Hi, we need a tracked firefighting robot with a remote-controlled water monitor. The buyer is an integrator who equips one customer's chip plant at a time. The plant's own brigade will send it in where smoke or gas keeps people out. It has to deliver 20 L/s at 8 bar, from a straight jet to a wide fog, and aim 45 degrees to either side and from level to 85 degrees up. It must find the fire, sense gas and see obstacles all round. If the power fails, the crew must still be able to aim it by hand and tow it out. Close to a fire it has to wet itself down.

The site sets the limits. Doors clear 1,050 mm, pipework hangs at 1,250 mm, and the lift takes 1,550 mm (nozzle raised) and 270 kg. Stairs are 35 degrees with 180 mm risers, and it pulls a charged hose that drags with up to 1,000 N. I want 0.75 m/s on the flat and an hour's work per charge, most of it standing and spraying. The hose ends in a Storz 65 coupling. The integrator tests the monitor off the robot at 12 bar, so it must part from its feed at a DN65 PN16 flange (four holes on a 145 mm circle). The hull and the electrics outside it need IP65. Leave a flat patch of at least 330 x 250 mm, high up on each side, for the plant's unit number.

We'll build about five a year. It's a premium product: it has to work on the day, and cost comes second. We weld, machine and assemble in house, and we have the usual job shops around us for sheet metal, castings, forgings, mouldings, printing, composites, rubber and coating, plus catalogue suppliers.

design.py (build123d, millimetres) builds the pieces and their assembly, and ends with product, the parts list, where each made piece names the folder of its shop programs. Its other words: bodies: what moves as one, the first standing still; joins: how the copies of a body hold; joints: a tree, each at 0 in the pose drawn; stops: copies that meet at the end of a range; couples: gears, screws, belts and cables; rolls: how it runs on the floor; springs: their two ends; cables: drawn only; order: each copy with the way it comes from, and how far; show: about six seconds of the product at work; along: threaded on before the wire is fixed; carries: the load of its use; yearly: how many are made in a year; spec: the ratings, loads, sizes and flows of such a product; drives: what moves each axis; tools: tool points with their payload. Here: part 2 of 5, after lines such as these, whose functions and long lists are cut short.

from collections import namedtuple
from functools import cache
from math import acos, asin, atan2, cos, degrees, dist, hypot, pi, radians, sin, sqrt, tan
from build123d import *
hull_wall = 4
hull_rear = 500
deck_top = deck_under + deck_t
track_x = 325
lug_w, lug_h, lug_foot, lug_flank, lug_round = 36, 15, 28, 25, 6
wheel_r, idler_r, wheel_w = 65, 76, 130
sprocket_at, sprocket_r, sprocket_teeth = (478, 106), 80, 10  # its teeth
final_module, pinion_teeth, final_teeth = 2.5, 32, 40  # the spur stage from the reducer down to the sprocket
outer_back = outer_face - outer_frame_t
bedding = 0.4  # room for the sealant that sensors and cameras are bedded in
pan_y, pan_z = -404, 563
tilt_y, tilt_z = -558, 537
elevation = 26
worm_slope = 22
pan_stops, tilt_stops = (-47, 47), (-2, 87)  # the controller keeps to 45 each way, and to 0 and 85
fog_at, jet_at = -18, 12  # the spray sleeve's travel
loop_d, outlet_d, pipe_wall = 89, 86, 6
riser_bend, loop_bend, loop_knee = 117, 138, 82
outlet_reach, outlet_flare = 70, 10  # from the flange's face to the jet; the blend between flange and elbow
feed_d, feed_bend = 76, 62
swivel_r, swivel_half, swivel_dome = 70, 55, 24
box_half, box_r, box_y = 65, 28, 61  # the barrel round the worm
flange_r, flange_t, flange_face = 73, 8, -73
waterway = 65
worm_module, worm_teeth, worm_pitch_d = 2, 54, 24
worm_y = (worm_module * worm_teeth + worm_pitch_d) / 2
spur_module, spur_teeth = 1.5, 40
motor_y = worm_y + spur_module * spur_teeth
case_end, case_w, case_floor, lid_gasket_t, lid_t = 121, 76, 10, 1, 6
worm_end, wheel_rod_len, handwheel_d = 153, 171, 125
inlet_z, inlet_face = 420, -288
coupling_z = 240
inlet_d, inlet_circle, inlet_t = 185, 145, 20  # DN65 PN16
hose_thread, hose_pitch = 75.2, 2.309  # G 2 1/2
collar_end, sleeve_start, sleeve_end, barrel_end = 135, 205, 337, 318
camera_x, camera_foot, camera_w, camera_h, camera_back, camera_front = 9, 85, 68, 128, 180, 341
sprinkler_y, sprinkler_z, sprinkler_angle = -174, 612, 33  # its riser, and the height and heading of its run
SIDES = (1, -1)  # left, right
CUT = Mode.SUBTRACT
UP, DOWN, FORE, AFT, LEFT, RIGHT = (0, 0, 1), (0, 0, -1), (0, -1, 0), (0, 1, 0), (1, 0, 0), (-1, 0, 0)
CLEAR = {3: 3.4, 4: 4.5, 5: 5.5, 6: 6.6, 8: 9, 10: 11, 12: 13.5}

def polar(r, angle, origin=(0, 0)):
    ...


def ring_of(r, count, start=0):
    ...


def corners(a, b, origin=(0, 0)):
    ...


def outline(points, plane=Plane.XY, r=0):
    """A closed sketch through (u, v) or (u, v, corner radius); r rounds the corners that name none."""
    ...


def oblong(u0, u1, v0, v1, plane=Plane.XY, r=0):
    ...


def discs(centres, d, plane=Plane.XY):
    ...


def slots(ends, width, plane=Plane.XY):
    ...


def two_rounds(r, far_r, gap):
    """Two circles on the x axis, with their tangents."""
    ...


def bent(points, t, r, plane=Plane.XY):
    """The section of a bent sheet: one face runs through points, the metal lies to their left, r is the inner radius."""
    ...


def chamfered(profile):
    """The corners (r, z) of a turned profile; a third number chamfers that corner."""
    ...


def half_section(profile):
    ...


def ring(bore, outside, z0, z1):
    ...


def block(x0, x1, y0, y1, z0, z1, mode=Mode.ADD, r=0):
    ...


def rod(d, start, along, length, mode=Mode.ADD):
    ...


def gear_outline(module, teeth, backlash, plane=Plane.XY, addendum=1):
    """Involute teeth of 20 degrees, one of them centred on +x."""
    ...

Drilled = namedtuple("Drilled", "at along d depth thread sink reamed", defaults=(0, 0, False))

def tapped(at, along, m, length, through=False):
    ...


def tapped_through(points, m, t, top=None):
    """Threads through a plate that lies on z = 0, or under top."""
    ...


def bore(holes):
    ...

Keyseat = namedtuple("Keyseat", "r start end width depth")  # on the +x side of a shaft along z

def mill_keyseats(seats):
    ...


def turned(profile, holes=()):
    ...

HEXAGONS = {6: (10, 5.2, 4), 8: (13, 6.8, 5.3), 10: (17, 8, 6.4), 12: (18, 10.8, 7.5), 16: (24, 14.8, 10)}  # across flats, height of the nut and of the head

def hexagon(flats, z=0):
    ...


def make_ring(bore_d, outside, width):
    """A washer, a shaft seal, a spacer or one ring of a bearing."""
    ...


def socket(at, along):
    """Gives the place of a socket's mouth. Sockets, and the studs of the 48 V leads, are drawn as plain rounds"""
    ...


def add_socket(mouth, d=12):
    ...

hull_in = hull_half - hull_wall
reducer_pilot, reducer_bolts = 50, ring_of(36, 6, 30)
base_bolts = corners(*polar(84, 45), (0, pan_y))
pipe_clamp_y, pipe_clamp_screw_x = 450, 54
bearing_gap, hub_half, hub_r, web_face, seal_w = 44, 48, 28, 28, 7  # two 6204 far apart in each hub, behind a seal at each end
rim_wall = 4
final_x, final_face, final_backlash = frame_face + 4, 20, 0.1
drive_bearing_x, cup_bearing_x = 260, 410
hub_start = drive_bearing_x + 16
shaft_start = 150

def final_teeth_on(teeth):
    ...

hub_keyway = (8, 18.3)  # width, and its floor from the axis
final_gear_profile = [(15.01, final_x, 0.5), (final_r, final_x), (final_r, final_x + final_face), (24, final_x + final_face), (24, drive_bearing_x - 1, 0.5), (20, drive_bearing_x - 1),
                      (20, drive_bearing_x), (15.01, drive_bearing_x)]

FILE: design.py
def make_final_gear():
    with BuildPart() as gear:
        final_teeth_on(final_teeth)
        revolve(half_section([(0, final_x + final_face), *final_gear_profile[3:7], (0, drive_bearing_x)]), Axis.Z)
        revolve(half_section([(0, final_x), (15.51, final_x), (15.01, final_x + 0.5), (15.01, drive_bearing_x), (0, drive_bearing_x)]), Axis.Z, mode=CUT)
        block(0, hub_keyway[1], -hub_keyway[0] / 2, hub_keyway[0] / 2, final_x, drive_bearing_x, CUT)
    return gear.part


sprocket_t, drum_web, sprocket_pilot = 40, 6, 23  # the sprocket takes the lugs over their whole width, and a drum each side carries the belt
sprocket_x = track_x - sprocket_t / 2
hub_flange, hub_end = sprocket_x - drum_web, sprocket_x + sprocket_t + drum_web
drive_shaft_profile = [(0, final_x - 3), (18, final_x - 3, 0.5), (18, final_x), (15, final_x), (15, hub_start), (14.98, hub_start + 1), (14.98, hub_end), (14.3, hub_end), (14.3, hub_end + 1.6), (14.98, hub_end + 1.6),
                       (14.98, hub_end + 6, 1), (12.5, hub_end + 6), (12.5, cup_bearing_x, 0.5), (10, cup_bearing_x), (10, cup_bearing_x + 14, 1), (0, cup_bearing_x + 14)]
drive_keyseats = [Keyseat(15, final_x + 3, final_x + 31, 8, 4), Keyseat(15, 295, 340, 8, 4)]


def make_drive_shaft():
    with BuildPart() as shaft:
        revolve(half_section(drive_shaft_profile), Axis.Z)
        mill_keyseats(drive_keyseats)
    return shaft.part


cup_mouth, cup_floor = cup_bearing_x - seal_w - 2, cup_bearing_x + 15
cup_profile = [(0, cup_floor), (23.5, cup_floor), (23.5, cup_mouth, 1), (29, cup_mouth, 1), (29, outer_back, 0.5), (0, outer_back)]
cup_holes = [tapped((0, 0, outer_back), DOWN, 8, outer_back - cup_floor, through=True)]


def make_bearing_cup():
    return turned(cup_profile, cup_holes)


sprocket_bolts = ring_of(35, 5, 36)
hub_flange_t = 9
hub_profile = [(15, hub_start, 0.5), (20, hub_start, 1), (20, hub_flange - hub_flange_t), (45, hub_flange - hub_flange_t, 1), (45, hub_flange, 0.5), (sprocket_pilot, hub_flange), (sprocket_pilot, hub_end, 1),
               (15, hub_end, 0.5)]
hub_holes = [tapped((*p, hub_flange), DOWN, 8, hub_flange_t, through=True) for p in sprocket_bolts]


def make_sprocket_hub():
    with BuildPart() as hub:
        revolve(half_section(hub_profile), Axis.Z)
        block(0, hub_keyway[1], -hub_keyway[0] / 2, hub_keyway[0] / 2, hub_start, hub_end, CUT)
        bore(hub_holes)
    return hub.part


sprocket_holes = [Drilled((*p, sprocket_t), DOWN, CLEAR[8], sprocket_t) for p in sprocket_bolts]
# A pocket's flanks are steeper than a lug's, so that the lug's tip rolls in and out 0.5 clear of them. Seated, a lug has 1.2 of play each way, and is driven next to its foot.
pocket_mouth, pocket_deep, pocket_flank, pocket_round, crest_round = lug_foot + 1, lug_h + 2, 15, 7, 3
sprocket_bore = 2 * sprocket_pilot + 0.1


def sprocket_plan():
    half = [(sprocket_r - depth, pocket_mouth / 2 - depth * tan(radians(pocket_flank)), r) for depth, r in ((pocket_deep, pocket_round), (-3, 0))]
    pocket = outline(half + [(x, -y, r) for x, y, r in reversed(half)])
    with BuildSketch() as teeth:
        Circle(sprocket_r)
        with PolarLocations(0, sprocket_teeth):
            add(pocket, mode=CUT)
        fillet([corner for corner in teeth.vertices() if hypot(corner.X, corner.Y) > sprocket_r - 1], crest_round)
    return teeth.sketch


def make_sprocket():
    with BuildPart() as sprocket:
        extrude(sprocket_plan(), sprocket_t)
        rod(sprocket_bore, (0, 0, 0), UP, sprocket_t, CUT)
        bore(sprocket_holes)
    return sprocket.part


sprocket_drum_w = (wheel_w - sprocket_t) / 2
sprocket_drum_profile = [(sprocket_pilot + 0.05, 0, 0.5), (sprocket_r, 0, 1.5), (sprocket_r, sprocket_drum_w, 1.5), (sprocket_r - rim_wall, sprocket_drum_w, 1), (sprocket_r - rim_wall, drum_web, 2),
                         (sprocket_pilot + 0.05, drum_web, 0.5)]
sprocket_drum_holes = [Drilled((*p, 0), UP, CLEAR[8], drum_web) for p in sprocket_bolts]


def make_sprocket_drum():
    return turned(sprocket_drum_profile, sprocket_drum_holes)


# The right-angle reducer has its origin on the output axis in the middle of its case, and is the same on both faces; the motor lies along -y.
reducer_half, reducer_size, motor_face = 55, 90, -90
reducer_x = hull_in - reducer_half
motor_len, brake_len, encoder_len = 130, 40, 25
reducer_threads = [tapped((side * reducer_half, y, z), (-side, 0, 0), 6, 14, through=True) for side in SIDES for y, z in reducer_bolts]
motor_bolts = corners(41, 41)
reducer_threads += [tapped((x, motor_face, z), (0, 1, 0), 8, 14, through=True) for x, z in motor_bolts]
clamp_y, clamp_x = motor_face + 13, 15.5
motor_socket = socket((0, motor_face - 40, 48), UP)
brake_socket = socket((0, motor_face - motor_len - brake_len / 2, 44), UP)
encoder_socket = socket((0, motor_face - motor_len - brake_len - 17, 32), UP)


def make_reducer_case():
    half, pilot_end = reducer_size / 2, reducer_half + 9
    with BuildPart() as case:
        extrude(oblong(-half, half, -half, half, Plane.YZ, 10), reducer_half, both=True)
        rod(reducer_pilot, (-pilot_end, 0, 0), LEFT, 2 * pilot_end)
        rod(80, (0, -half, 0), FORE, -motor_face - half)
        extrude(oblong(-50, 50, -50, 50, Plane.XZ.offset(-motor_face), 6), -15)
        rod(40.2, (-pilot_end, 0, 0), LEFT, 2 * pilot_end, CUT)
        rod(30.2, (0, 0, 0), FORE, -motor_face, CUT)
        rod(70.1, (0, motor_face, 0), AFT, 4, CUT)
        rod(52, (0, motor_face, 0), AFT, 22, CUT)
        rod(10, (clamp_x, clamp_y, 0), UP, 50, CUT)  # the key reaches the clamp's screw here
        bore(reducer_threads)
    return case.part


def make_reducer_output():
    end = reducer_half + 8
    with BuildPart() as sleeve:
        revolve(half_section(ring(25, 40, -end, end)), Axis.Z)
        block(0, 15.8, -4, 4, -end, end, CUT)
        revolve(half_section(ring(CLEAR[10], 39, shaft_start - reducer_x - 5, shaft_start - reducer_x)), Axis.Z)  # the disc that the pinion's shaft is drawn against
    return sleeve.part


def make_reducer_input():
    """The bevel pinion's shaft, with a clamping hub for the motor."""
    with BuildPart() as pinion:
        rod(30, (0, -21, 0), FORE, -motor_face - 21 - 6)
        rod(46, (0, clamp_y - 7, 0), AFT, 14)
        rod(19, (0, motor_face, 0), AFT, 42, CUT)
        block(0, 24, motor_face, motor_face + 34, -0.75, 0.75, CUT)
        for d, z0, z1 in ((5, -18, 0), (CLEAR[5], 0, 6), (9, 6, 23)):
            rod(d, (clamp_x, clamp_y, z0), UP, z1 - z0, CUT)
    return pinion.part


def make_drive_motor():
    with BuildPart() as motor:
        extrude(oblong(-50, 50, -50, 50, Plane.XZ.offset(-motor_face), 6), 10)
        extrude(outline([(48, -22), (48, 22), (22, 48), (-22, 48), (-48, 22), (-48, -22), (-22, -48), (22, -48)], Plane.XZ.offset(-motor_face), 4), motor_len)
        rod(70, (0, motor_face, 0), AFT, 3)
        rod(19.2, (0, motor_face + 3, 0), FORE, motor_len + 3, CUT)
        rod(54, (0, motor_face - 20, 0), FORE, motor_len - 40, CUT)
        extrude(discs(motor_bolts, CLEAR[8], Plane.XZ.offset(-motor_face)), 10, mode=CUT)
        add_socket(motor_socket, 23)
    return motor.part


def make_drive_rotor():
    with BuildPart() as rotor:
        rod(19, (0, motor_face + 40, 0), FORE, 40 + motor_len + brake_len + 12)
        rod(53, (0, motor_face - 21, 0), FORE, motor_len - 42)
    return rotor.part


def make_drive_brake():
    with BuildPart() as brake:
        rod(88, (0, motor_face - motor_len, 0), FORE, brake_len)
        rod(19.4, (0, motor_face - motor_len, 0), FORE, brake_len, CUT)
        add_socket(brake_socket)
    return brake.part


def make_drive_encoder():
    with BuildPart() as encoder:
        rod(64, (0, motor_face - motor_len - brake_len, 0), FORE, encoder_len)
        rod(19.4, (0, motor_face - motor_len - brake_len, 0), FORE, 14, CUT)
        add_socket(encoder_socket)
    return encoder.part


# ======== Water monitor. Pan and tilt share one swivel: z along its axis toward the looped pipe, y toward the worm, x along the worm.
# Housings and elbows are cast in aluminium
main_bearing_z, top_bearing_z = -swivel_half, 16
retainer_t, retainer_bore = 5, 108
worm_cap_screws = corners(10, 17.5, (worm_y, 0))  # y, z
retainer_screws = ring_of(65, 12)
switch_angles = (-30, 0)  # pan, tilt
seal_seat_r, seal_seat_end, top_seat_r = 80.1 / 2, 50, 100.03 / 2
top_seat_end = top_bearing_z + 11  # it clears both rings of the top bearing: the main bearing alone takes the thrust
# Two O-rings stand in the housing and run on the hard-anodised spigot; what passes the first leaves by the weep hole, which points down on the tilt axis.
seal_zs, seal_groove_r, weep_angle = (33, 43), 42.4, -68


def swivel_bore(spare=0):
    """From the retainer to the pipe; spare is left on the seats of the spigot and the top bearing until the pipe is welded on."""
    pipe_r, seal_r, top_r = loop_d / 2 - pipe_wall, seal_seat_r - spare, top_seat_r - spare
    grooves = [p for z in seal_zs for p in ((seal_r, z - 2), (seal_groove_r, z - 2), (seal_groove_r, z + 2), (seal_r, z + 2))]
    return [(60.5, -swivel_half), (60, 0.5 - swivel_half), (60, main_bearing_z + 18), (57.5, main_bearing_z + 18), (57.5, top_bearing_z - 1), (top_r, top_bearing_z - 1, 1 + spare), (top_r, top_seat_end),
            (seal_seat_r + 1, top_seat_end), (seal_r, top_seat_end + 2 + 2 * spare), *grooves, (seal_r, seal_seat_end), (pipe_r, seal_seat_end), (pipe_r, swivel_half)]


worm_bore = 31.98  # N7 for the two 6201
swivel_holes = [tapped((*p, -swivel_half), UP, 4, 10) for p in retainer_screws]
swivel_holes += [tapped((side * box_half, y, z), (-side, 0, 0), 4, 12) for side in SIDES for y, z in worm_cap_screws]
# Both housings have the threads for the pan switches' holder, the tilt switches' bracket and the cable carrier.
holder_screw_spots = [(side * 26, 8) for side in SIDES]  # y, z
strap_angle, strap_screw_zs = 23, (-34.5, -25.5)
carrier_angle, carrier_screw_zs = -103, (8, 19)
swivel_holes += [tapped(tuple((Rot(0, 0, switch_angles[0]) * Pos(swivel_r - 3, y, z)).position), (*polar(-1, switch_angles[0]), 0), 4, 10.5) for y, z in holder_screw_spots]
swivel_holes += [tapped((*polar(swivel_r, angle), z), (*polar(-1, angle), 0), 4, 7.5) for angle, zs in ((strap_angle, strap_screw_zs), (carrier_angle, carrier_screw_zs)) for z in zs]
box_draft, swivel_blend = tan(radians(1)), 4
nipple_x = -48
nipple_at = (nipple_x, box_y, box_r + (box_half + nipple_x) * box_draft)
swivel_holes += [Drilled((*polar(swivel_r, weep_angle), sum(seal_zs) / 2), (*polar(-1, weep_angle), 0), 4, swivel_r - 39), tapped(nipple_at, DOWN, 6, 17, through=True)]


@cache
def swivel_casting(stock):
    """The outside as cast, with stock on the ends of the worm's barrel. It is parted across the barrel."""
    long = box_half + 15
    barrel = [(x, box_y + box_r + (box_half - abs(x)) * box_draft) for x in (-long, 0, long)]
    with BuildPart() as body:
        revolve(outline([(0, -swivel_half), (swivel_r, -swivel_half), (swivel_r, swivel_half, swivel_dome), (0, swivel_half)], Plane.XZ.rotated((0, 0, -90))), Axis.Z)
        revolve(outline([(long, box_y), (-long, box_y), *barrel]), Axis((0, box_y, 0), LEFT))
        fillet(body.edges(Select.NEW).filter_by(GeomType.BSPLINE), swivel_blend)
        for side in SIDES:
            block(*sorted((side * (box_half + stock), side * 2 * long)), worm_y - case_w / 2 - 1, 2 * worm_y, -swivel_half, swivel_half, CUT)
    return body.part


def make_swivel_housing():
    with BuildPart() as housing:
        add(swivel_casting(0))
        revolve(half_section([(0, -swivel_half), *swivel_bore(), (0, swivel_half)]), Axis.Z, mode=CUT)
        rod(worm_bore, (-box_half, worm_y, 0), LEFT, 2 * box_half, CUT)
        bore(swivel_holes)
    return housing.part


retainer_holes = [Drilled((*p, retainer_t), DOWN, CLEAR[4], retainer_t) for p in retainer_screws]


# Each axis ends where a sleeve on the mating flange meets the retainer's tab; the head of the sleeve's bolt trips a switch just before.
limit_r, limit_sleeve_d, tab_half = 81, 14, 5
limit_lead = degrees(asin((tab_half + limit_sleeve_d / 2) / limit_r))
jet_angle = -12  # on the tilt's spigot: the flange bolts lie evenly to both sides of the jet, clear of the elbow
tilt_clocking = worm_slope + elevation - jet_angle  # nine teeth of the wheel, and two of the retainer's screws
pan_limits = [switch_angles[0] + stop + way * limit_lead for stop, way in zip(pan_stops, (-1, 1))]
tilt_limits = [switch_angles[1] - tilt_clocking - (stop - elevation) - way * limit_lead for stop, way in zip(tilt_stops, (-1, 1))]
limit_sleeve_len = main_bearing_z - flange_face


def make_bearing_retainer():
    with BuildPart() as retainer:
        extrude(discs([(0, 0)], 2 * swivel_r), retainer_t)
        extrude(oblong(0, limit_r + 6, -tab_half, tab_half, r=2), retainer_t)
        rod(retainer_bore, (0, 0, 0), UP, retainer_t, CUT)
        bore(retainer_holes)
    return retainer.part


def make_grease_nipple():
    """DIN 71412 M6"""
    with BuildPart() as nipple:
        revolve(half_section([(0, -5), (3, -5), (3, 3), (2.2, 5), (2.2, 6), (3.2, 7.5), (2, 10), (0, 10)]), Axis.Z)
        extrude(hexagon(7), 3)
    return nipple.part


wheel_face, wheel_clip_t = 16, 3
spigot_end = 49
flange_bolts, flange_dowel = [polar(63, jet_angle + a) for a in (60, 120, -120, -60)], polar(63, jet_angle + 180)
spigot_profile = [(38, flange_face, 0.5), (flange_r, flange_face, 0.5), (flange_r, flange_face + flange_t, 0.5), (46, flange_face + flange_t), (46, main_bearing_z, 0.5), (42.5, main_bearing_z),
                  (42.5, wheel_face / 2), (40.75, wheel_face / 2), (40.75, wheel_face / 2 + 3.15), (42.5, wheel_face / 2 + 3.15), (42.5, top_bearing_z, 0.5), (40.005, top_bearing_z), (40.005, top_seat_end),
                  (39.95, top_seat_end + 1), (39.95, spigot_end - 2.5), (38.9, spigot_end), (waterway / 2, spigot_end, 0.5), (waterway / 2, flange_face + 6), (38, flange_face + 6)]
spigot_holes = [tapped((*p, flange_face), UP, 8, flange_t, through=True) for p in flange_bolts] + [Drilled((*flange_dowel, flange_face), UP, 6.1, flange_t)]
spigot_holes += [Drilled((*p, flange_face), UP, 8, flange_t) for p in retainer_screws]  # the key reaches the retainer's screws through these
spigot_keyseats = [Keyseat(42.5, -32, 4, 8, 4)]


def make_swivel_spigot():
    with BuildPart() as spigot:
        revolve(half_section(spigot_profile), Axis.Z)
        mill_keyseats(spigot_keyseats)
        bore(spigot_holes)
    return spigot.part


worm_lead = pi * worm_module
worm_helix = degrees(atan2(worm_module, worm_pitch_d))
worm_backlash = 0.1
worm_wheel_hub = [(0, main_bearing_z + 18), (48, main_bearing_z + 18), (50, -30), (50, -wheel_face / 2), (0, -wheel_face / 2)]
worm_wheel_keyway = (8, 45.8)


def make_worm_wheel():
    """Throated, so that it wraps the worm and bears on it along lines. Its hollow flanks are drawn as a helical gear's"""
    twist = degrees(wheel_face * tan(radians(worm_helix)) / (worm_module * worm_teeth / 2))
    teeth = gear_outline(worm_module, worm_teeth, worm_backlash, Plane.XY.offset(-wheel_face / 2).rotated((0, 0, 90 - twist / 2)), addendum=1.5)
    with BuildPart() as wheel:
        add(Solid.extrude_linear_with_rotation(teeth.face(), (0, 0, 0), (0, 0, wheel_face), twist))
        Torus(worm_y, worm_pitch_d / 2 - worm_module, mode=CUT)
        revolve(half_section(worm_wheel_hub), Axis.Z)
        revolve(half_section([(0, -38), (44.04, -38), (42.54, -36.5), (42.54, 7.5), (44.04, 9), (0, 9)]), Axis.Z, mode=CUT)
        block(0, worm_wheel_keyway[1], -worm_wheel_keyway[0] / 2, worm_wheel_keyway[0] / 2, -40, wheel_face, CUT)
    return wheel.part


worm_half, worm_seat = 22, box_half - 10
worm_r, worm_root = worm_pitch_d / 2 + worm_module, worm_pitch_d / 2 - 1.25 * worm_module
worm_tool_tip = 1.4
gear_start, gear_hub, gear_face = box_half + 4, 12, 14
gear_end = gear_start + gear_hub + gear_face
worm_profile = [(0, -box_half), (6, -box_half, 0.5), (6, -worm_seat), (8.5, -worm_seat, 0.5), (8.5, -worm_half), (worm_r, -worm_half), (worm_r, worm_half), (8.5, worm_half), (8.5, worm_seat, 0.5),
                (6, worm_seat), (6, gear_end), (5.75, gear_end), (5.75, gear_end + 1.1), (5.98, gear_end + 1.1), (5.98, worm_end, 0.5), (0, worm_end)]
magnet_d, magnet_t = 6, 3
worm_holes = [Drilled((0, 0, -box_half), UP, magnet_d + 0.1, magnet_t)]
worm_keyseats = [Keyseat(6, gear_start + 3, gear_start + 23, 4, 2.5)]
worm_flat = (5, worm_end - 22, worm_end)  # its distance from the axis, from, to


def make_worm():
    """Single start, right hand; its lead angle of 4.8 degrees locks it."""
    flank = (worm_r + 0.5 - worm_root) * tan(radians(20))
    turns = int(worm_half / worm_lead) + 2
    section = outline([(worm_root, -worm_tool_tip / 2), (worm_r + 0.5, -worm_tool_tip / 2 - flank), (worm_r + 0.5, worm_tool_tip / 2 + flank), (worm_root, worm_tool_tip / 2)], Plane.XZ)
    groove = Solid.sweep(section.face(), Edge.make_helix(worm_lead, worm_lead, worm_root), is_frenet=True)
    with BuildPart() as worm:
        revolve(half_section(worm_profile), Axis.Z)
        for k in range(-turns, turns):
            add(Pos(0, 0, k * worm_lead) * groove, mode=CUT)
        mill_keyseats(worm_keyseats)
        block(worm_flat[0], 7, -6, 6, *worm_flat[1:], CUT)
        bore(worm_holes)
    return worm.part


magnet_lift, magnet_holder_d = 6, 10
magnet_holder_profile = [(0, 0.5 - magnet_t), (magnet_d / 2, 0.5 - magnet_t, 0.3), (magnet_d / 2, 0), (magnet_holder_d / 2, 0), (magnet_holder_d / 2, magnet_lift), (0, magnet_lift)]
magnet_holder_holes = [Drilled((0, 0, magnet_lift), DOWN, magnet_d + 0.1, magnet_t)]


def make_magnet_holder():
    """It keeps the encoder's magnet off the end of the worm, whose steel would short its field."""
    return turned(magnet_holder_profile, magnet_holder_holes)


spur_r = spur_module * (spur_teeth + 2) / 2
spur_backlash = 0.15
# The gears slide on their keys: a circlip keeps the worm's and a screw the motor's, and two threads take a puller.
spur_profile = [(6.01, 0, 0.3), (11, 0, 0.5), (11, gear_hub), (spur_r, gear_hub), (spur_r, gear_hub + gear_face), (6.01, gear_hub + gear_face, 0.3)]
spur_holes = [tapped((0, side * 18, gear_hub + gear_face), DOWN, 5, gear_face, through=True) for side in SIDES]
spur_keyway = (4, 7.8)


def make_spur_gear():
    with BuildPart() as gear:
        extrude(gear_outline(spur_module, spur_teeth, spur_backlash, Plane.XY.offset(gear_hub)), gear_face)
        revolve(half_section([(0, 0), *spur_profile[1:3], (0, gear_hub)]), Axis.Z)
        rod(2 * spur_profile[0][0], (0, 0, 0), UP, gear_hub + gear_face, CUT)
        block(0, spur_keyway[1], -spur_keyway[0] / 2, spur_keyway[0] / 2, 0, gear_hub + gear_face, CUT)
        bore(spur_holes)
    return gear.part


# The gear case, its lid, the motor and the encoder lie along the worm: z as on the worm, and x from the worm to the motor.
gear_gap = motor_y - worm_y
case_corner, pocket_r, tilt_case_r, tilt_case_round = 10, 33.5, 42, 5
lid_z = case_end + 0.8 * lid_gasket_t
PAN, TILT = 0, 1
lid_screws = [corners(gear_gap / 2 + reach, reach, (gear_gap / 2, 0)) for reach in (30, 26.5)]
gearhead_screws = [(gear_gap + x, y) for x, y in ring_of(20.5, 4, 45)]
cap_screws = [(y - worm_y, z) for y, z in worm_cap_screws]
case_bores = [((0, 0), 24), ((gear_gap, 0), 28)]
gear_case_holes = [[tapped((*p, case_end), DOWN, 4, 12) for p in own] + [Drilled((*p, box_half), UP, CLEAR[4], case_floor) for p in cap_screws + gearhead_screws] for own in lid_screws]
gear_lid_holes = [[Drilled((0, 0, lid_t), DOWN, 22, lid_t, reamed=True)] + [Drilled((*p, lid_t), DOWN, CLEAR[4], lid_t) for p in own] for own in lid_screws]


def case_plan(axis, out=0):
    """The pan's case is a box, the tilt's is round at both ends; out gives a line that far round it."""
    half = case_w / 2 + out
    if axis == PAN:
        return oblong(-half, gear_gap + half, -half, half, r=case_corner + out)
    with BuildSketch() as plan:
        add(slots([((0, 0), (gear_gap, 0))], 2 * (tilt_case_r + out)))
        add(oblong(-2 * half, -half, -half, half), mode=CUT)  # it clears the swivel
    return plan.sketch


def make_gear_case(axis):
    with BuildPart() as case:
        extrude(Pos(0, 0, box_half) * case_plan(axis), case_end - box_half)
        if axis == TILT:
            fillet(case.edges().group_by(Axis.Z)[0], tilt_case_round)
        extrude(slots([((0, 0), (gear_gap, 0))], 2 * pocket_r, Plane.XY.offset(box_half + case_floor)), case_end, mode=CUT)
        for centre, d in case_bores:
            rod(d, (*centre, box_half), UP, case_floor, CUT)
        bore(gear_case_holes[axis])
    return case.part


def make_gear_lid(axis):
    with BuildPart() as lid:
        extrude(case_plan(axis), lid_t)
        bore(gear_lid_holes[axis])
    return lid.part


def make_lid_gasket(axis):
    with BuildPart() as gasket:
        extrude(case_plan(axis), lid_gasket_t)
        extrude(slots([((0, 0), (gear_gap, 0))], 2 * pocket_r), lid_gasket_t, mode=CUT)
        extrude(discs(lid_screws[axis], CLEAR[4]), lid_gasket_t, mode=CUT)
    return gasket.part


gearmotor_d, gearmotor_len, gearhead_d, gearhead_len = 70, 152, 62, 48
axis_encoder_d, axis_encoder_len = 48, 35
gearmotor_socket, axis_encoder_socket = socket((0, gearmotor_d / 2, -105), AFT), socket((0, -axis_encoder_d / 2, 18), FORE)
gearmotor_threads = [tapped((x - gear_gap, y, 0), DOWN, 4, 10, through=True) for x, y in gearhead_screws]
gearmotor_keyseats = [Keyseat(6, 7, 27, 4, 2.5)]
gearmotor_end = gear_end - box_half - 0.3
gearmotor_end_thread = tapped((0, 0, gearmotor_end), DOWN, 4, 10, through=True)


def make_gearmotor_case():
    r, back, bell = gearmotor_d / 2, -gearmotor_len, 22 - gearmotor_len
    gearhead = [(7.6, 3), (13.95, 3), (13.95, 0), (gearhead_d / 2, 0), (gearhead_d / 2, -gearhead_len)]
    can = [(r, -gearhead_len, 2), (r, bell), (r - 1, bell), (r - 1, back, 4), (24, back), (24, back + 2), (11, back + 2), (11, back), (0, back)]
    with BuildPart() as case:
        revolve(half_section([*gearhead, *can, (0, -40), (7.6, -40)]), Axis.Z)
        bore(gearmotor_threads)
        add_socket(gearmotor_socket)
    return case.part


def make_gearmotor_shaft():
    with BuildPart() as shaft:
        revolve(half_section([(0, -39.9), (7.5, -39.9), (7.5, gear_start - box_half), (6, gear_start - box_half), (6, gearmotor_end, 0.3), (0, gearmotor_end)]), Axis.Z)
        mill_keyseats(gearmotor_keyseats)
        bore([gearmotor_end_thread])
    return shaft.part


def make_axis_encoder():
    with BuildPart() as encoder:
        rod(axis_encoder_d, (0, 0, 0), UP, axis_encoder_len)
        rod(24, (0, 0, 0), UP, 1.5, CUT)
        rod(magnet_holder_d + 3, (0, 0, 0), UP, magnet_lift + 1.5, CUT)
        extrude(discs(cap_screws, CLEAR[4]), axis_encoder_len, mode=CUT)
        add_socket(axis_encoder_socket)
    return encoder.part


handwheel_hub, set_screw_z, shaft_in_hub = 43, 11, 24
handwheel_thread = tapped((14, 0, set_screw_z), (-1, 0, 0), 5, 9, through=True)


def make_handwheel():
    rim_z = handwheel_hub - 2
    with BuildPart() as wheel:
        with Locations((0, 0, rim_z)):
            Torus(handwheel_d / 2 - 7, 7)
        block(-13, 13, 8 - handwheel_d / 2, handwheel_d / 2 - 8, rim_z - 4, rim_z + 2)
        rod(28, (0, 0, 0), UP, handwheel_hub)
        rod(12, (0, 0, 0), UP, handwheel_hub, CUT)
        bore([handwheel_thread])
    return wheel.part


def make_crank_handwheel():
    with BuildPart() as wheel:
        add(make_handwheel())
        with Locations((0, handwheel_d / 2 - 9, handwheel_hub)):
            add(turned([(0, 0), (5, 0), (5, 8), (9, 12), (11, 66, 3), (0, 66)]))
    return wheel.part


wheel_rod_profile = [(0, shaft_in_hub), (6, shaft_in_hub), (6, 0, 0.3), (11, 0, 0.5), (11, 30), (7.5, 36), (7.5, wheel_rod_len, 0.5), (5.98, wheel_rod_len), (5.98, wheel_rod_len + shaft_in_hub, 0.5), (0, wheel_rod_len + shaft_in_hub)]
wheel_rod_holes = [tapped((11, 0, set_screw_z + 2), (-1, 0, 0), 5, 7, through=True)]
wheel_rod_flat = (5, wheel_rod_len + 2, wheel_rod_len + shaft_in_hub)


def make_handwheel_rod():
    with BuildPart() as extension:
        revolve(half_section(wheel_rod_profile), Axis.Z)
        block(wheel_rod_flat[0], 7, -6, 6, *wheel_rod_flat[1:], CUT)
        bore(wheel_rod_holes)
    return extension.part


switch_tip = main_bearing_z + HEXAGONS[8][2] + 1  # 1 mm over the flat head of a steel bolt
switch_lens = (70, 48)  # pan, tilt
switch_spots = [polar(limit_r, a) for a in (-7, 7)]
switch_foot, switch_tops = -38, (14, -14)  # the faces that their nuts clamp
holder_bar, holder_head, holder_seat = (-32, 40, 2), (28, 41), 74  # the bar: from y, to y, from z; the head: from z, to z
block_front, block_half = 96, 18
switch_strap_t, strap_zs, strap_foot, strap_lip = 2, (-46, -21), 11, (84, -38)
block_screws = [(side * 10, -29) for side in SIDES]  # y, z


def make_switch_holder():
    """A tee on the pan housing's +x side: the switches stand in its stem, and its head grips their leads."""
    y0, y1, z0 = holder_bar
    with BuildPart() as holder:
        block(60, limit_r + 9, -block_half, block_half, switch_foot, z0, r=8)
        block(60, limit_r + 11, -block_half - 2, block_half + 2, z0, switch_tops[PAN], r=3)
        extrude(oblong(y0, y1, z0, switch_tops[PAN], Plane.YZ.offset(55), 3), holder_seat - 55)
        block(60, 72.5, -14, 14, switch_tops[PAN], holder_head[0])
        block(60, limit_r + 4, -1.5, 1.5, switch_tops[PAN], holder_head[0])
        block(60, limit_r + 7, -block_half, block_half, *holder_head, r=4)
        rod(2 * swivel_r, (0, 0, -swivel_half), UP, 2 * swivel_half, CUT)
        extrude(discs(switch_spots, 8.4, Plane.XY.offset(switch_foot)), switch_tops[PAN] - switch_foot, mode=CUT)
        extrude(discs(switch_spots, 3.2, Plane.XY.offset(holder_head[0])), holder_head[1] - holder_head[0], mode=CUT)
        extrude(discs(holder_screw_spots, CLEAR[4], Plane.YZ), holder_seat, mode=CUT)
    return holder.part


def make_switch_block():
    """It holds the tilt's two switches."""
    with BuildPart() as holder:
        block(swivel_r + 2, block_front, -block_half, block_half, switch_foot, switch_tops[TILT], r=4)
        extrude(discs(switch_spots, 8.4), -swivel_half, mode=CUT)
        extrude(discs(block_screws, 2.3, Plane.YZ.offset(block_front)), -9, mode=CUT)
    return holder.part


def make_switch_bracket():
    """Its foot lies on the tilt housing; it reaches over the switch block, and its lip guards the leads."""
    seat = polar(swivel_r, strap_angle)
    heel = polar((seat[1] - block_half) / cos(radians(strap_angle)), strap_angle - 90, seat)
    section = [polar(strap_foot, strap_angle + 90, seat), heel, (block_front, block_half), (block_front, -block_half - 2), strap_lip]
    with BuildPart() as bracket:
        extrude(bent(section, switch_strap_t, switch_strap_t, Plane.XY.offset(strap_zs[0])), strap_zs[1] - strap_zs[0])
        for z in strap_screw_zs:
            rod(CLEAR[4], (*seat, z), (*polar(1, strap_angle), 0), switch_strap_t, CUT)
        extrude(discs(block_screws, CLEAR[3], Plane.YZ.offset(block_front)), switch_strap_t, mode=CUT)
    return bracket.part


carrier_w, carrier_r, carrier_zs, carrier_tip = 16, 92.5, (25, -2, -34, -110), 52  # its z: the foot's end, the foot's heel, the knee, the upturned end
carrier_ties = (-55, -92)

def make_cable_carrier():
    """It leads the tilt's cables under the swivel, outside the limit bolts, and its upturned end keeps their bight off the flange."""
    section = [*zip((swivel_r, swivel_r, carrier_r, carrier_r), carrier_zs), (carrier_tip, carrier_zs[-1])]
    with BuildPart() as carrier:
        extrude(bent(section, switch_strap_t, switch_strap_t, Plane.XZ), carrier_w / 2, both=True)
        for zs, r in ((carrier_screw_zs, swivel_r), (carrier_ties, carrier_r)):
            extrude(discs([(0, z) for z in zs], CLEAR[4], Plane.YZ.offset(r)), switch_strap_t, mode=CUT)
        rod(CLEAR[6], (carrier_tip + 10, 0, carrier_zs[-1]), DOWN, switch_strap_t, CUT)
    return carrier.part


def make_proximity_switch(length):
    return turned([(0, 0), (4, 0, 0.3), (4, length), (0, length)])


# ---- Waterway. Each elbow lies in its own x-y plane and starts at its origin, heading along +y.
loop_span = hypot(pan_y - tilt_y, pan_z + swivel_half + riser_bend - tilt_z)
drain_angle, drain_boss_r = 25, 17
drain_way = Vector(sin(radians(90 - drain_angle)), cos(radians(90 - drain_angle)), 0)
drain_centre = Vector(loop_span - loop_knee, loop_bend - loop_knee, 0) + drain_way * (loop_knee + loop_d / 2 - 8)
drain_mouth = drain_centre + drain_way * drain_boss_r
loop_holes = [Drilled(tuple(drain_mouth), tuple(-drain_way), 12, 22, 22)]


def elbow_line(r):
    with BuildLine() as line:
        RadiusArc((0, 0), (r, r), r)
    return line.wire()


def loop_line():
    with BuildLine() as line:
        RadiusArc((0, 0), (loop_bend, loop_bend), loop_bend)
        Line((loop_bend, loop_bend), (loop_span - loop_knee, loop_bend))
        RadiusArc((loop_span - loop_knee, loop_bend), (loop_span, loop_bend - loop_knee), loop_knee)
    return line.wire()


def make_elbow(d, r):
    with BuildPart() as elbow:
        sweep(discs([(0, 0)], d, Plane.XZ), elbow_line(r))
        sweep(discs([(0, 0)], d - 2 * pipe_wall, Plane.XZ), elbow_line(r), mode=CUT)
    return elbow.part


def make_riser_elbow():
    return make_elbow(loop_d, riser_bend)


def make_feed_elbow():
    return make_elbow(feed_d, feed_bend)


def make_loop_bend():
    with BuildPart() as bend:
        sweep(discs([(0, 0)], loop_d, Plane.XZ), loop_line())
        with Locations(drain_centre):
            Sphere(drain_boss_r)
        sweep(discs([(0, 0)], loop_d - 2 * pipe_wall, Plane.XZ), loop_line(), mode=CUT)
        bore(loop_holes)
    return bend.part


def make_drain_cock():
    with BuildPart() as cock:
        revolve(half_section([(0, -12), (6, -12), (6, 1), (9, 1), (9, 6), (0, 6)]), Axis.Z)
        extrude(outline(ring_of(17, 6), Plane.XY.offset(6), 6), 14)
    return cock.part


pilot_r, pilot_h = 37.95, 3.6  # leaves 2.4 for the 3 mm O-ring
ear_r = 8
flange_blank_r = limit_r + ear_r + 0.3


def flange_plan(limits):
    """A round flange with an ear for each limit bolt; the ears"""
    ears = [polar(limit_r, a) for a in limits]
    with BuildSketch() as plan:
        Circle(flange_r)
        for angle in limits:
            add(Rot(0, 0, angle) * Pos(limit_r - 30, 0) * two_rounds(18, ear_r, 30))
        fillet([v for v in plan.vertices() if abs(hypot(v.X, v.Y) - flange_r) < 0.01 and min(dist((v.X, v.Y), ear) for ear in ears) < 3 * ear_r], 11)
    return plan.sketch


def trim_flange(limits, face):
    with BuildSketch(Plane.XY.offset(face)) as waste:
        Circle(flange_blank_r + 1)
        add(flange_plan(limits), mode=CUT)
    extrude(waste.sketch, -flange_t, mode=CUT)


def mating_holes(limits, face, t=flange_t):
    holes = [Drilled((*p, face), DOWN, CLEAR[8], flange_t) for p in flange_bolts] + [Drilled((*flange_dowel, face), DOWN, 6, t, reamed=True)]
    return holes + tapped_through([polar(limit_r, a) for a in limits], 8, t, face)


base_top = pan_z + flange_face - deck_top
base_foot_t, base_floor, column_r = 12, 40, 51
port_z, port_face = inlet_z - deck_top, 36.5
base_profile = [(0, 0), (94, 0, 1), (94, base_foot_t, 1), (column_r, base_foot_t), (column_r, base_top - flange_t), (flange_blank_r, base_top - flange_t), (flange_blank_r, base_top), (pilot_r, base_top),
                (pilot_r, base_top + pilot_h, 0.5), (waterway / 2, base_top + pilot_h), (waterway / 2, base_floor), (0, base_floor)]
base_holes = [Drilled((x, y - pan_y, 0), UP, CLEAR[10], base_foot_t) for x, y in base_bolts] + mating_holes(pan_limits, base_top)
pipe_d, pipe_bore = 70, 60


def make_monitor_base():
    with BuildPart() as base:
        revolve(half_section(base_profile), Axis.Z)
        trim_flange(pan_limits, base_top)
        rod(pipe_d + 0.4, (0, port_face, port_z), AFT, column_r, CUT)
        rod(pipe_bore, (0, 0, port_z), AFT, column_r, CUT)
        bore(base_holes)
    return base.part


inlet_bolts = ring_of(inlet_circle / 2, 4, 45)
pipe_socket = 12
inlet_flange_profile = [(pipe_bore / 2, 0), (inlet_d / 2, 0, 1), (inlet_d / 2, inlet_t, 1), (pipe_d / 2 + 0.2, inlet_t, 1), (pipe_d / 2 + 0.2, inlet_t - pipe_socket), (pipe_bore / 2, inlet_t - pipe_socket)]
inlet_flange_holes = [Drilled((*p, inlet_t), DOWN, 18, inlet_t) for p in inlet_bolts]
gasket_squeeze = 0.5  # of the 3 mm flange gasket and the 3.5 mm hose washer
flange_gasket_t = 3 - gasket_squeeze
drop_y = hull_rear + hull_wall + 6 + feed_d / 2  # behind the tail, two elbows and a pipe take the feed down to the coupling
drop_len = inlet_z - coupling_z - 2 * feed_bend
spool_start, feed_start, feed_end = pan_y + port_face, inlet_face + flange_gasket_t + inlet_t - pipe_socket, drop_y - feed_bend
spool_len = inlet_face - inlet_t + pipe_socket - spool_start


def make_inlet_flange():
    return turned(inlet_flange_profile, inlet_flange_holes)


def make_flange_gasket():
    with BuildPart() as gasket:
        revolve(half_section(ring(pipe_bore + 1, inlet_d - 2, -gasket_squeeze / 2, flange_gasket_t + gasket_squeeze / 2)), Axis.Z)
        extrude(discs(inlet_bolts, 16.5), 3, both=True, mode=CUT)
    return gasket.part


def make_inlet_spool():
    return make_ring(pipe_bore, pipe_d, spool_len)


branch_d = 25
feed_holes = [Drilled((0, -pipe_d / 2, sprinkler_y - feed_start), AFT, branch_d, 10)]


def make_feed_pipe():
    with BuildPart() as pipe:
        revolve(half_section(ring(pipe_bore, pipe_d, 0, feed_end - feed_start)), Axis.Z)
        bore(feed_holes)
    return pipe.part


def make_drop_pipe():
    return make_ring(pipe_bore, pipe_d, drop_len)


nipple_len = 40
nipple_profile = [(pipe_bore / 2, 0), (39, 0, 2), (39, nipple_len - 26, 0.5), (36, nipple_len - 26), (36, nipple_len - 20), (hose_thread / 2, nipple_len - 20), (hose_thread / 2, nipple_len, 1.6), (pipe_bore / 2, nipple_len, 0.5)]


def make_hose_nipple():
    """G 2 1/2"""
    return turned(nipple_profile)


def make_hose_coupling():
    """Storz 65"""
    with BuildPart() as coupling:
        revolve(half_section([(hose_thread / 2, -19), (44, -19, 1), (44, 6), (52, 10), (52, 28, 2), (29, 28), (29, 0), (hose_thread / 2, 0)]), Axis.Z)
        for side in SIDES:
            block(side * 41 - 4, side * 41 + 4, -12, 12, 28, 40)
            block(side * 44 - 7, side * 44 + 7, -12, 12, 36, 40)
    return coupling.part


clamp_t, clamp_gap = 25, 1


def make_clamp_half(height):
    """Half of the clamp round the feed pipe, with the pipe's axis along z"""
    with BuildPart() as half:
        extrude(oblong(-pipe_clamp_screw_x - 12, pipe_clamp_screw_x + 12, clamp_gap, height, r=2), clamp_t / 2, both=True)
        rod(pipe_d, (0, 0, -clamp_t), UP, 2 * clamp_t, CUT)
        extrude(discs([(side * pipe_clamp_screw_x, 0) for side in SIDES], CLEAR[6], Plane.XZ), -height, mode=CUT)
    return half.part


clamp_cap_h = 47


def make_pipe_saddle():
    return make_clamp_half(inlet_z - deck_top)


def make_pipe_cap():
    return make_clamp_half(clamp_cap_h)


# ---- Sprinkler: a branch of the feed that cools the robot itself. Its fittings have the thread G 1/2.
gas_thread, gas_pitch, gas_depth, gas_grip, gas_bore = 20.955, 1.814, 13, 11, 14  # a socket is gas_depth deep, and a stub goes gas_grip into it
street_socket, street_stub, street_bend, street_d = 28, 37, 15, 25
riser_len, boss_h = 130, 30
valve_half, ball_r, valve_neck = 26, 11.5, 17.5
lever_len, lever_t, lever_stop_r, lever_stop_d = 72, 2.5, 9, 4
sprinkler_h, sprinkler_jet_z, sprinkler_jet_d = 30, 20, 3


def make_branch_boss():
    """Its top lies on z = 0"""
    return turned([(gas_bore / 2, -boss_h), (branch_d / 2 - 0.1, -boss_h), (branch_d / 2 - 0.1, 9 - boss_h), (14, 9 - boss_h), (14, 0, 1), (gas_thread / 2, 0), (gas_thread / 2, -gas_depth), (gas_bore / 2, -gas_depth)])


def make_street_elbow():
    """About the crossing of its axes: the socket faces -y, the stub +x."""
    line = elbow_line(street_bend).moved(Pos(0, -street_bend))
    with BuildPart() as elbow:
        for d, mode in ((street_d, Mode.ADD), (gas_bore, CUT)):
            sweep(discs([(0, 0)], d, Plane.XZ.offset(street_bend)), line, mode=mode)
        socket_end = [(gas_bore / 2, -street_bend), (street_d / 2, -street_bend), (street_d / 2, 6 - street_socket), (14, 5 - street_socket), (14, -street_socket, 0.5), (gas_thread / 2, -street_socket),
                      (gas_thread / 2, gas_depth - street_socket - 1), (gas_bore / 2, gas_depth - street_socket - 1)]
        revolve(outline(chamfered(socket_end)), Axis.Y)
        stub = [(street_bend, gas_bore / 2), (street_bend, street_d / 2), (street_stub - gas_depth - 2, street_d / 2), (street_stub - gas_depth, gas_thread / 2), (street_stub, gas_thread / 2, 1), (street_stub, gas_bore / 2)]
        revolve(outline(chamfered(stub)), Axis.X)
    return elbow.part


def make_valve_body():
    """The water runs along x."""
    with BuildPart() as body:
        extrude(outline(ring_of(26 / sqrt(3), 6), Plane.YZ), valve_half, both=True)
        revolve(outline(chamfered([(-13, 0), (13, 0), (13, 16, 3), (-13, 16, 3)])), Axis.X)
        rod(24, (0, 0, 0), UP, valve_neck)
        rod(lever_stop_d, (lever_stop_r, 0, valve_neck), UP, lever_t + 1)
        Sphere(ball_r + 0.02, mode=CUT)
        rod(8.04, (0, 0, 0), UP, valve_neck, CUT)
        for side in SIDES:
            rod(gas_bore, (0, 0, 0), (side, 0, 0), valve_half, CUT)
            rod(gas_thread, (side * valve_half, 0, 0), (-side, 0, 0), gas_depth, CUT)
    return body.part


def make_valve_lever():
    """With its stem and ball; it lies along the pipe when open, and shuts clockwise."""
    top = Plane.XY.offset(valve_neck + 0.3)
    with BuildPart() as lever:
        Sphere(ball_r)
        rod(8, (0, 0, 0), UP, valve_neck + lever_t + 3)
        rod(gas_bore, (-ball_r, 0, 0), LEFT, 2 * ball_r, CUT)
        extrude(discs([(0, 0)], 27, top), lever_t)
        extrude(slots([((0, 0), (7 - lever_len, 0))], 14, top), lever_t)
        extrude(slots([((-26, 0), (7 - lever_len, 0))], 16, top.offset(-1)), lever_t + 2)
        with BuildSketch(top):
            with BuildLine(mode=Mode.PRIVATE) as sweep_of_pin:
                CenterArc((0, 0), lever_stop_r, 0.5, 89)
            SlotArc(sweep_of_pin.edge(), lever_stop_d + 0.2)
        extrude(amount=lever_t, mode=CUT)
    return lever.part


def make_sprinkler_head():
    """Four jets leave under its cap."""
    with BuildPart() as head:
        revolve(half_section([(4, -gas_grip), (gas_thread / 2, -gas_grip, 1), (gas_thread / 2, 1), (12, 1), (12, 13), (7, 16), (7, 24), (9, 24), (9, sprinkler_h, 2), (0, sprinkler_h), (0, 23), (4, 23)]), Axis.Z)
        extrude(hexagon(27, 1), 10)
        rod(8, (0, 0, 0), UP, 12, CUT)
        for along in (LEFT, RIGHT, FORE, AFT):
            rod(sprinkler_jet_d, (0, 0, sprinkler_jet_z), along, 8, CUT)
    return head.part


# ---- Nozzle: z along the jet from the tilt axis, x to the robot's left, y up
collar_r, collar_flat, washer_z = 52, 50, 108
barrel_start, spider_t = washer_z + 3, 8
# The water leaves between two cones as a sheet: their gap of 520 mm2 passes 20 L/s at 8 bar
fog_angle, throat_r, throat_gap = 120, 25, 3.5
cone_rise = 1 / tan(radians(fog_angle / 2))
throat_z = barrel_end - 6 * cone_rise
collar_start, washer_bore = 90, 56
collar_bore = [(hose_thread / 2, collar_end), (hose_thread / 2, washer_z + 6), (38.2, washer_z + 6), (38.2, washer_z), (washer_bore / 2, washer_z)]
bracket_screws = corners(8, 13, (0, 108))  # y, z
collar_holes = [tapped((collar_flat, y, z), RIGHT, 5, 8) for y, z in bracket_screws]
# The outlet is one casting: its flange flares into the elbow, and the elbow swells into the collar. The flange's own z points into the swivel.
outlet_flange = Plane((-outlet_reach, 0, 0), x_dir=UP, z_dir=RIGHT).location * Rot(0, 0, -jet_angle)
outlet_hub_t, outlet_bend, spot_face_d = 14, 46, 16
outlet_neck = outlet_reach - outlet_bend
outlet_holes = [hole._replace(at=tuple((outlet_flange * Pos(hole.at)).position), along=LEFT) for hole in mating_holes(tilt_limits, 0, outlet_hub_t - 2)]
outlet_line = Plane((-outlet_bend, 0, 0), x_dir=UP, z_dir=AFT).location * elbow_line(outlet_bend)


def outlet_casting(flange_face_line, mouth_line):
    """The outside. The two lines run out from the axes of flange and collar, over what is machined."""
    r, swell = outlet_d / 2, (collar_start - outlet_bend) / 2
    blend = swell ** 2 / (collar_r - r) + (collar_r - r) / 4
    with BuildPart() as flange:
        revolve(outline([*flange_face_line, (flange_blank_r, -flange_t), (r, -outlet_hub_t, outlet_flare), (r, -outlet_neck), (0, -outlet_neck)], Plane.XZ), Axis.Z)
    with BuildPart() as outlet:
        add(outlet_flange * flange.part)
        sweep(discs([(0, 0)], outlet_d, Plane.YZ.offset(-outlet_bend)), outlet_line)
        with BuildSketch(Plane.XZ):
            with BuildLine():
                middle = ((r + collar_r) / 2, outlet_bend + swell)
                RadiusArc((r, outlet_bend), middle, blend)
                RadiusArc(middle, (collar_r, collar_start), -blend)
                Polyline((collar_r, collar_start), *mouth_line[::-1], (0, outlet_bend), (r, outlet_bend))
            make_face()
        revolve(axis=Axis.Z)
    return outlet.part


def outlet_waterway(mouth):
    """What the core leaves, from the flange's pilot to the given corners in the collar."""
    with BuildPart() as core:
        rod(waterway, (-outlet_bend, 0, 0), RIGHT, outlet_neck + pilot_h + 4)
        sweep(discs([(0, 0)], waterway, Plane.YZ.offset(-outlet_bend)), outlet_line)
        revolve(half_section([(0, outlet_bend), (waterway / 2, outlet_bend), (waterway / 2, collar_start - 20), (washer_bore / 2, washer_z - 8), *mouth, (0, mouth[-1][1])]), Axis.Z)
    return core.part


def make_outlet_elbow():
    pilot = [(0, pilot_h), (pilot_r, pilot_h), (pilot_r, 0), (flange_blank_r, 0)]
    with BuildPart() as waste:
        rod(2 * flange_blank_r + 2, (0, 0, 0), DOWN, outlet_hub_t)
        extrude(flange_plan(tilt_limits), -outlet_hub_t, mode=CUT)
    with BuildPart() as holes:
        extrude(discs(flange_bolts, spot_face_d, Plane.XY.offset(-flange_t)), -outlet_hub_t)
    with BuildPart() as outlet:
        add(outlet_casting(pilot, [(0, collar_end), (collar_r - 1, collar_end), (collar_r, collar_end - 1)]))
        for cutter in (outlet_waterway(collar_bore[::-1]), outlet_flange * waste.part, outlet_flange * holes.part):
            add(cutter, mode=CUT)
        block(collar_flat, collar_r + 1, -30, 30, outlet_bend, collar_end, CUT)
        bore(collar_holes + outlet_holes)
    return outlet.part


sleeve_seal_z = 300
barrel_profile = [(33, barrel_start), (hose_thread / 2, barrel_start, 1.6), (hose_thread / 2, collar_end - 5), (36, collar_end - 5), (36, collar_end + 1), (42, collar_end + 1, 0.5), (42, sleeve_start + fog_at, 0.5), (39.95, sleeve_start + fog_at),
                  (39.95, sleeve_seal_z - 2.1), (37.6, sleeve_seal_z - 2.1), (37.6, sleeve_seal_z + 2.1), (39.95, sleeve_seal_z + 2.1), (39.95, barrel_end, 1), (throat_r + 6, barrel_end), (throat_r, throat_z), (throat_r, 262), (28, 250),
                  (28, barrel_start + spider_t), (33, barrel_start + spider_t)]


def make_nozzle_barrel():
    return turned(barrel_profile)


def make_hose_washer():
    return turned(ring(washer_bore, 74, -gasket_squeeze / 2, barrel_start - washer_z + gasket_squeeze / 2))


spider_holes = [Drilled((0, 0, spider_t), DOWN, CLEAR[6], spider_t)]


def make_spider():
    """Three spokes that carry the stem"""
    with BuildSketch() as windows:
        Circle(26.8)
        Circle(10, mode=CUT)
        with PolarLocations(15, 3):
            Rectangle(30, spider_t, mode=CUT)
    with BuildPart() as spider:
        extrude(discs([(0, 0)], 65.6), spider_t)
        extrude(windows.sketch, spider_t, mode=CUT)
        bore(spider_holes)
    return spider.part


stem_start, stem_end, baffle_face = barrel_start + spider_t, 321, 329
stem_profile = [(0, stem_start), (6, stem_start, 0.5), (6, stem_end, 0.5), (0, stem_end)]
stem_holes = [tapped((0, 0, stem_start), UP, 6, 16), tapped((0, 0, stem_end), DOWN, 6, 16)]
baffle_cone = [(r, throat_z + throat_gap / sin(radians(fog_angle / 2)) + (r - throat_r) * cone_rise) for r in (20, 30)]
baffle_profile = [(3.3, stem_end), (6.05, stem_end), (6.05, 306, 0.3), (8, 306), *baffle_cone, (30, baffle_face, 1), (3.3, baffle_face)]


def make_baffle_stem():
    return turned(stem_profile, stem_holes)


def make_baffle():
    return turned(baffle_profile)


sleeve_r, head_r, head_t, yoke_t, teeth_t = 46, 53, 8, 8, 6
sleeve_profile = [(40.05, sleeve_start, 0.6), (sleeve_r, sleeve_start, 0.5), (sleeve_r, sleeve_end - head_t), (head_r, sleeve_end - head_t, 0.5), (head_r, sleeve_end, 0.5), (43, sleeve_end), (40.05, sleeve_end - 8)]
head_screws = ring_of(49.6, 4, 75)
sleeve_holes = [Drilled((*p, sleeve_end), DOWN, CLEAR[3], head_t) for p in head_screws]


def make_spray_sleeve():
    return turned(sleeve_profile, sleeve_holes)


teeth_holes = [Drilled((*p, teeth_t), DOWN, CLEAR[3], teeth_t) for p in head_screws]


def make_teeth_ring():
    with BuildPart() as teeth:
        with BuildSketch():
            Circle(head_r + 1)
            Circle(41, mode=CUT)
            with PolarLocations(41, 24):
                Circle(2.6, mode=CUT)
            with PolarLocations(head_r + 4, 12):
                Circle(5.5, mode=CUT)
        extrude(amount=teeth_t)
        bore(teeth_holes)
    return teeth.part


bracket_t = 4
actuator_half, actuator_tube_half = 17, 19
actuator_at = (collar_flat + bracket_t + actuator_half, 35)
actuator_zs = (86, 105, 131, 221, 227)  # the ends of its rear cap, gearbox, tube and front cap
actuator_motor_y, actuator_motor_d, actuator_motor_end = 72, 32, 212
knob_d, knob_zs, spray_lead = 48, (6, 21, 44), 3  # the ends of the knob's star and hub; the lead of the screw
yoke_z = sleeve_end - head_t - yoke_t
yoke_holes = tapped_through(head_screws, 3, yoke_t) + [Drilled((*actuator_at, yoke_t), DOWN, CLEAR[6], yoke_t)]


def make_sleeve_yoke():
    with BuildPart() as yoke:
        extrude(discs([(0, 0)], 2 * head_r), yoke_t)
        extrude(slots([((0, 0), actuator_at)], 26), yoke_t)
        extrude(discs([(0, 0)], 2 * sleeve_r + 0.4), yoke_t, mode=CUT)
        bore(yoke_holes)
    return yoke.part


actuator_screws = [(60, 118), (actuator_at[1], 155)]  # y, z
camera_screws = [(camera_x, 222), (camera_x, 298)]  # x, z
shelf_back, shelf_bend_end, shelf_front = 165, 250, 312


def make_nozzle_bracket():
    with BuildPart() as bracket:
        section = [(collar_flat + bracket_t, 14), (collar_flat + bracket_t, camera_foot), (camera_x - 24, camera_foot)]
        extrude(bent(section, bracket_t, bracket_t + 1, Plane.XY.offset(shelf_back)), shelf_bend_end - shelf_back)
        extrude(outline([(-16, 86, 4), (-16, 130, 6), (14, 150, 6), (14, shelf_back), (70, shelf_back), (70, 106, 6), (40, 86, 6)], Plane.YZ.offset(collar_flat)), bracket_t)
        extrude(outline([(camera_x - 24, shelf_bend_end), (camera_x + 24, shelf_bend_end), (camera_x + 24, shelf_front, 6), (camera_x - 24, shelf_front, 6)], Plane.XZ.offset(-camera_foot)), bracket_t)
        extrude(discs(bracket_screws + actuator_screws, CLEAR[5], Plane.YZ.offset(collar_flat)), bracket_t, mode=CUT)
        extrude(discs(camera_screws, CLEAR[4], Plane.XZ.offset(-camera_foot)), bracket_t, mode=CUT)
    return bracket.part


actuator_threads = [tapped((collar_flat + bracket_t, y, z), (1, 0, 0), 5, 10, through=True) for y, z in actuator_screws]
piston_z, piston_t, piston_d, ram_d, spindle_d = 195, 8, 22, 16, 8
spindle_collar_z, spindle_end = 115, 235
actuator_socket = socket((actuator_at[0], actuator_motor_y + 6, actuator_zs[1]), DOWN)


def actuator_tube(z0, z1):
    x, y = actuator_at
    block(x - actuator_half, x + actuator_half, y - actuator_tube_half, y + actuator_tube_half, z0, z1, r=5)


def make_actuator_case():
    """A grooved tube on a gearbox, which also carries the motor."""
    x, y = actuator_at
    _, back, shoulder, front, _ = actuator_zs
    with BuildPart() as case:
        block(x - actuator_half, x + actuator_half, y - actuator_tube_half, actuator_motor_y + actuator_tube_half, back, shoulder, r=5)
        actuator_tube(shoulder, front)
        extrude(discs([(x + actuator_half, y + way * 8) for way in (-1, 1)], 3, Plane.XY.offset(shoulder)), front - shoulder, mode=CUT)
        rod(piston_d + 0.2, (x, y, piston_z + fog_at - 1), UP, piston_t + jet_at - fog_at + 1, CUT)
        rod(ram_d + 0.1, (x, y, piston_z), UP, front - piston_z, CUT)
        rod(spindle_d + 0.1, (x, y, back), UP, front - back, CUT)
        rod(16.2, (x, y, spindle_collar_z - 0.05), UP, 6.1, CUT)
        bore(actuator_threads)
        add_socket(actuator_socket)
    return case.part


def make_actuator_motor():
    with BuildPart() as motor:
        rod(actuator_motor_d, (actuator_at[0], actuator_motor_y, actuator_zs[2]), UP, actuator_motor_end - actuator_zs[2])
        chamfer(motor.edges().sort_by(Axis.Z)[-1], 2)
    return motor.part


def make_actuator_cap(z0, z1, bore_d):
    with BuildPart() as cap:
        actuator_tube(z0, z1)
        rod(bore_d + 0.1, (*actuator_at, z0), UP, z1 - z0, CUT)
    return cap.part


def make_actuator_rod():
    with BuildPart() as ram:
        rod(piston_d, (*actuator_at, piston_z), UP, piston_t)
        rod(ram_d, (*actuator_at, piston_z), UP, yoke_z - piston_z)
        rod(22, (*actuator_at, yoke_z), DOWN, 24)
        rod(spindle_d + 0.1, (*actuator_at, piston_z), UP, spindle_end - piston_z - fog_at + 2, CUT)
        rod(6, (*actuator_at, yoke_z), DOWN, 15, CUT)
    return ram.part


def make_actuator_spindle():
    """The lead screw comes out at the rear, for the knob. Its thread and the gears that turn it aren't drawn"""
    with BuildPart() as spindle:
        rod(spindle_d, (*actuator_at, knob_zs[1]), UP, spindle_end - knob_zs[1])
        rod(16, (*actuator_at, spindle_collar_z), UP, 6)
    return spindle.part


def make_actuator_knob():
    """A star knob that sets the spray by hand."""
    back, neck, front = knob_zs
    with BuildPart() as knob:
        with BuildSketch(Plane.XY.offset(back)) as star:
            Circle(knob_d / 2)
            with PolarLocations(knob_d / 2 + 4, 7, 180 / 7):
                Circle(8, mode=CUT)
            fillet(star.vertices(), 3.5)
        extrude(amount=neck - back)
        fillet(knob.edges().filter_by(Plane.XY), 2.5)
        revolve(half_section([(spindle_d / 2, neck), (13, neck), (9, neck + 5), (9, front, 1), (spindle_d / 2, front)]), Axis.Z)
    return knob.part


# ---- Fire camera, on the same axes, but with x from its middle and y from its underside
cap_len, face_t, lens_y, lens_d = 27, 2, 94, 52
case_back, case_front = camera_back + cap_len, camera_front - face_t - cap_len
camera_posts = corners(camera_w / 2 - 8, camera_h / 2 - 8, (0, camera_h / 2))
PILOT = 3.4  # for 4.2 tapping screws in PA12
display = (82, 104, 222, 298)
display_lead = (93, 234)  # y, z
camera_knob = (7.5, 252)  # y, z
face_screw, camera_lead_y, fire_camera_len = (-14, 26), 75, 85


def make_camera_case():
    half = camera_w / 2 - 1
    with BuildPart() as case:
        block(-half, half, 0, camera_h - 1, case_back, case_front, r=6)
        block(4 - half, half - 4, 14, camera_h - 15, case_back, case_front, CUT, r=3)
        block(-18, 18, 14, camera_h - 6, case_back, case_front, CUT, r=3)
        middle = (case_back + case_front) / 2
        pockets = [[(12, middle - 34), (12, middle + 34), (58, middle)], [(26, middle - 42), (72, middle - 42), (72, middle - 8)], [(26, middle + 42), (72, middle + 42), (72, middle + 8)]]
        for side in SIDES:
            for pocket in pockets:
                extrude(outline(pocket, Plane.YZ.offset(side * half), 2), 1.5, both=True, mode=CUT)
        extrude(oblong(*display, Plane.YZ.offset(half)), -2, mode=CUT)
        rod(6, (0, *display_lead), LEFT, half, CUT)
        rod(PILOT, (half, *camera_knob), RIGHT, 12, CUT)
        for k in range(-3, 4):
            block(-22, 22, camera_h - 3, camera_h, middle + 12 * k - 3, middle + 12 * k + 3, CUT)
        for z, way in ((case_back, 1), (case_front, -1)):
            extrude(discs(camera_posts, PILOT, Plane.XY.offset(z)), way * 16, mode=CUT)
        extrude(discs([(0, z) for _, z in camera_screws], PILOT, Plane.XZ), -13, mode=CUT)
    return case.part


def make_camera_cap():
    """Both ends are alike; z points away from the case."""
    half = camera_w / 2 + 1
    with BuildPart() as cap:
        block(-half, half, 0.5, camera_h + 1, 0, cap_len, r=7)
        block(5 - half, half - 5, 17, camera_h - 17, 0, cap_len - 8, CUT, r=3)
        extrude(discs(camera_posts, CLEAR[4]), cap_len, mode=CUT)
        extrude(discs(camera_posts, 9, Plane.XY.offset(4)), cap_len, mode=CUT)
    return cap.part


def make_camera_front_cap():
    with BuildPart() as cap:
        add(make_camera_cap())
        rod(44 + bedding, (0, lens_y, 0), UP, cap_len, CUT)
        rod(2.3, (*face_screw, 0), UP, cap_len, CUT)
    return cap.part
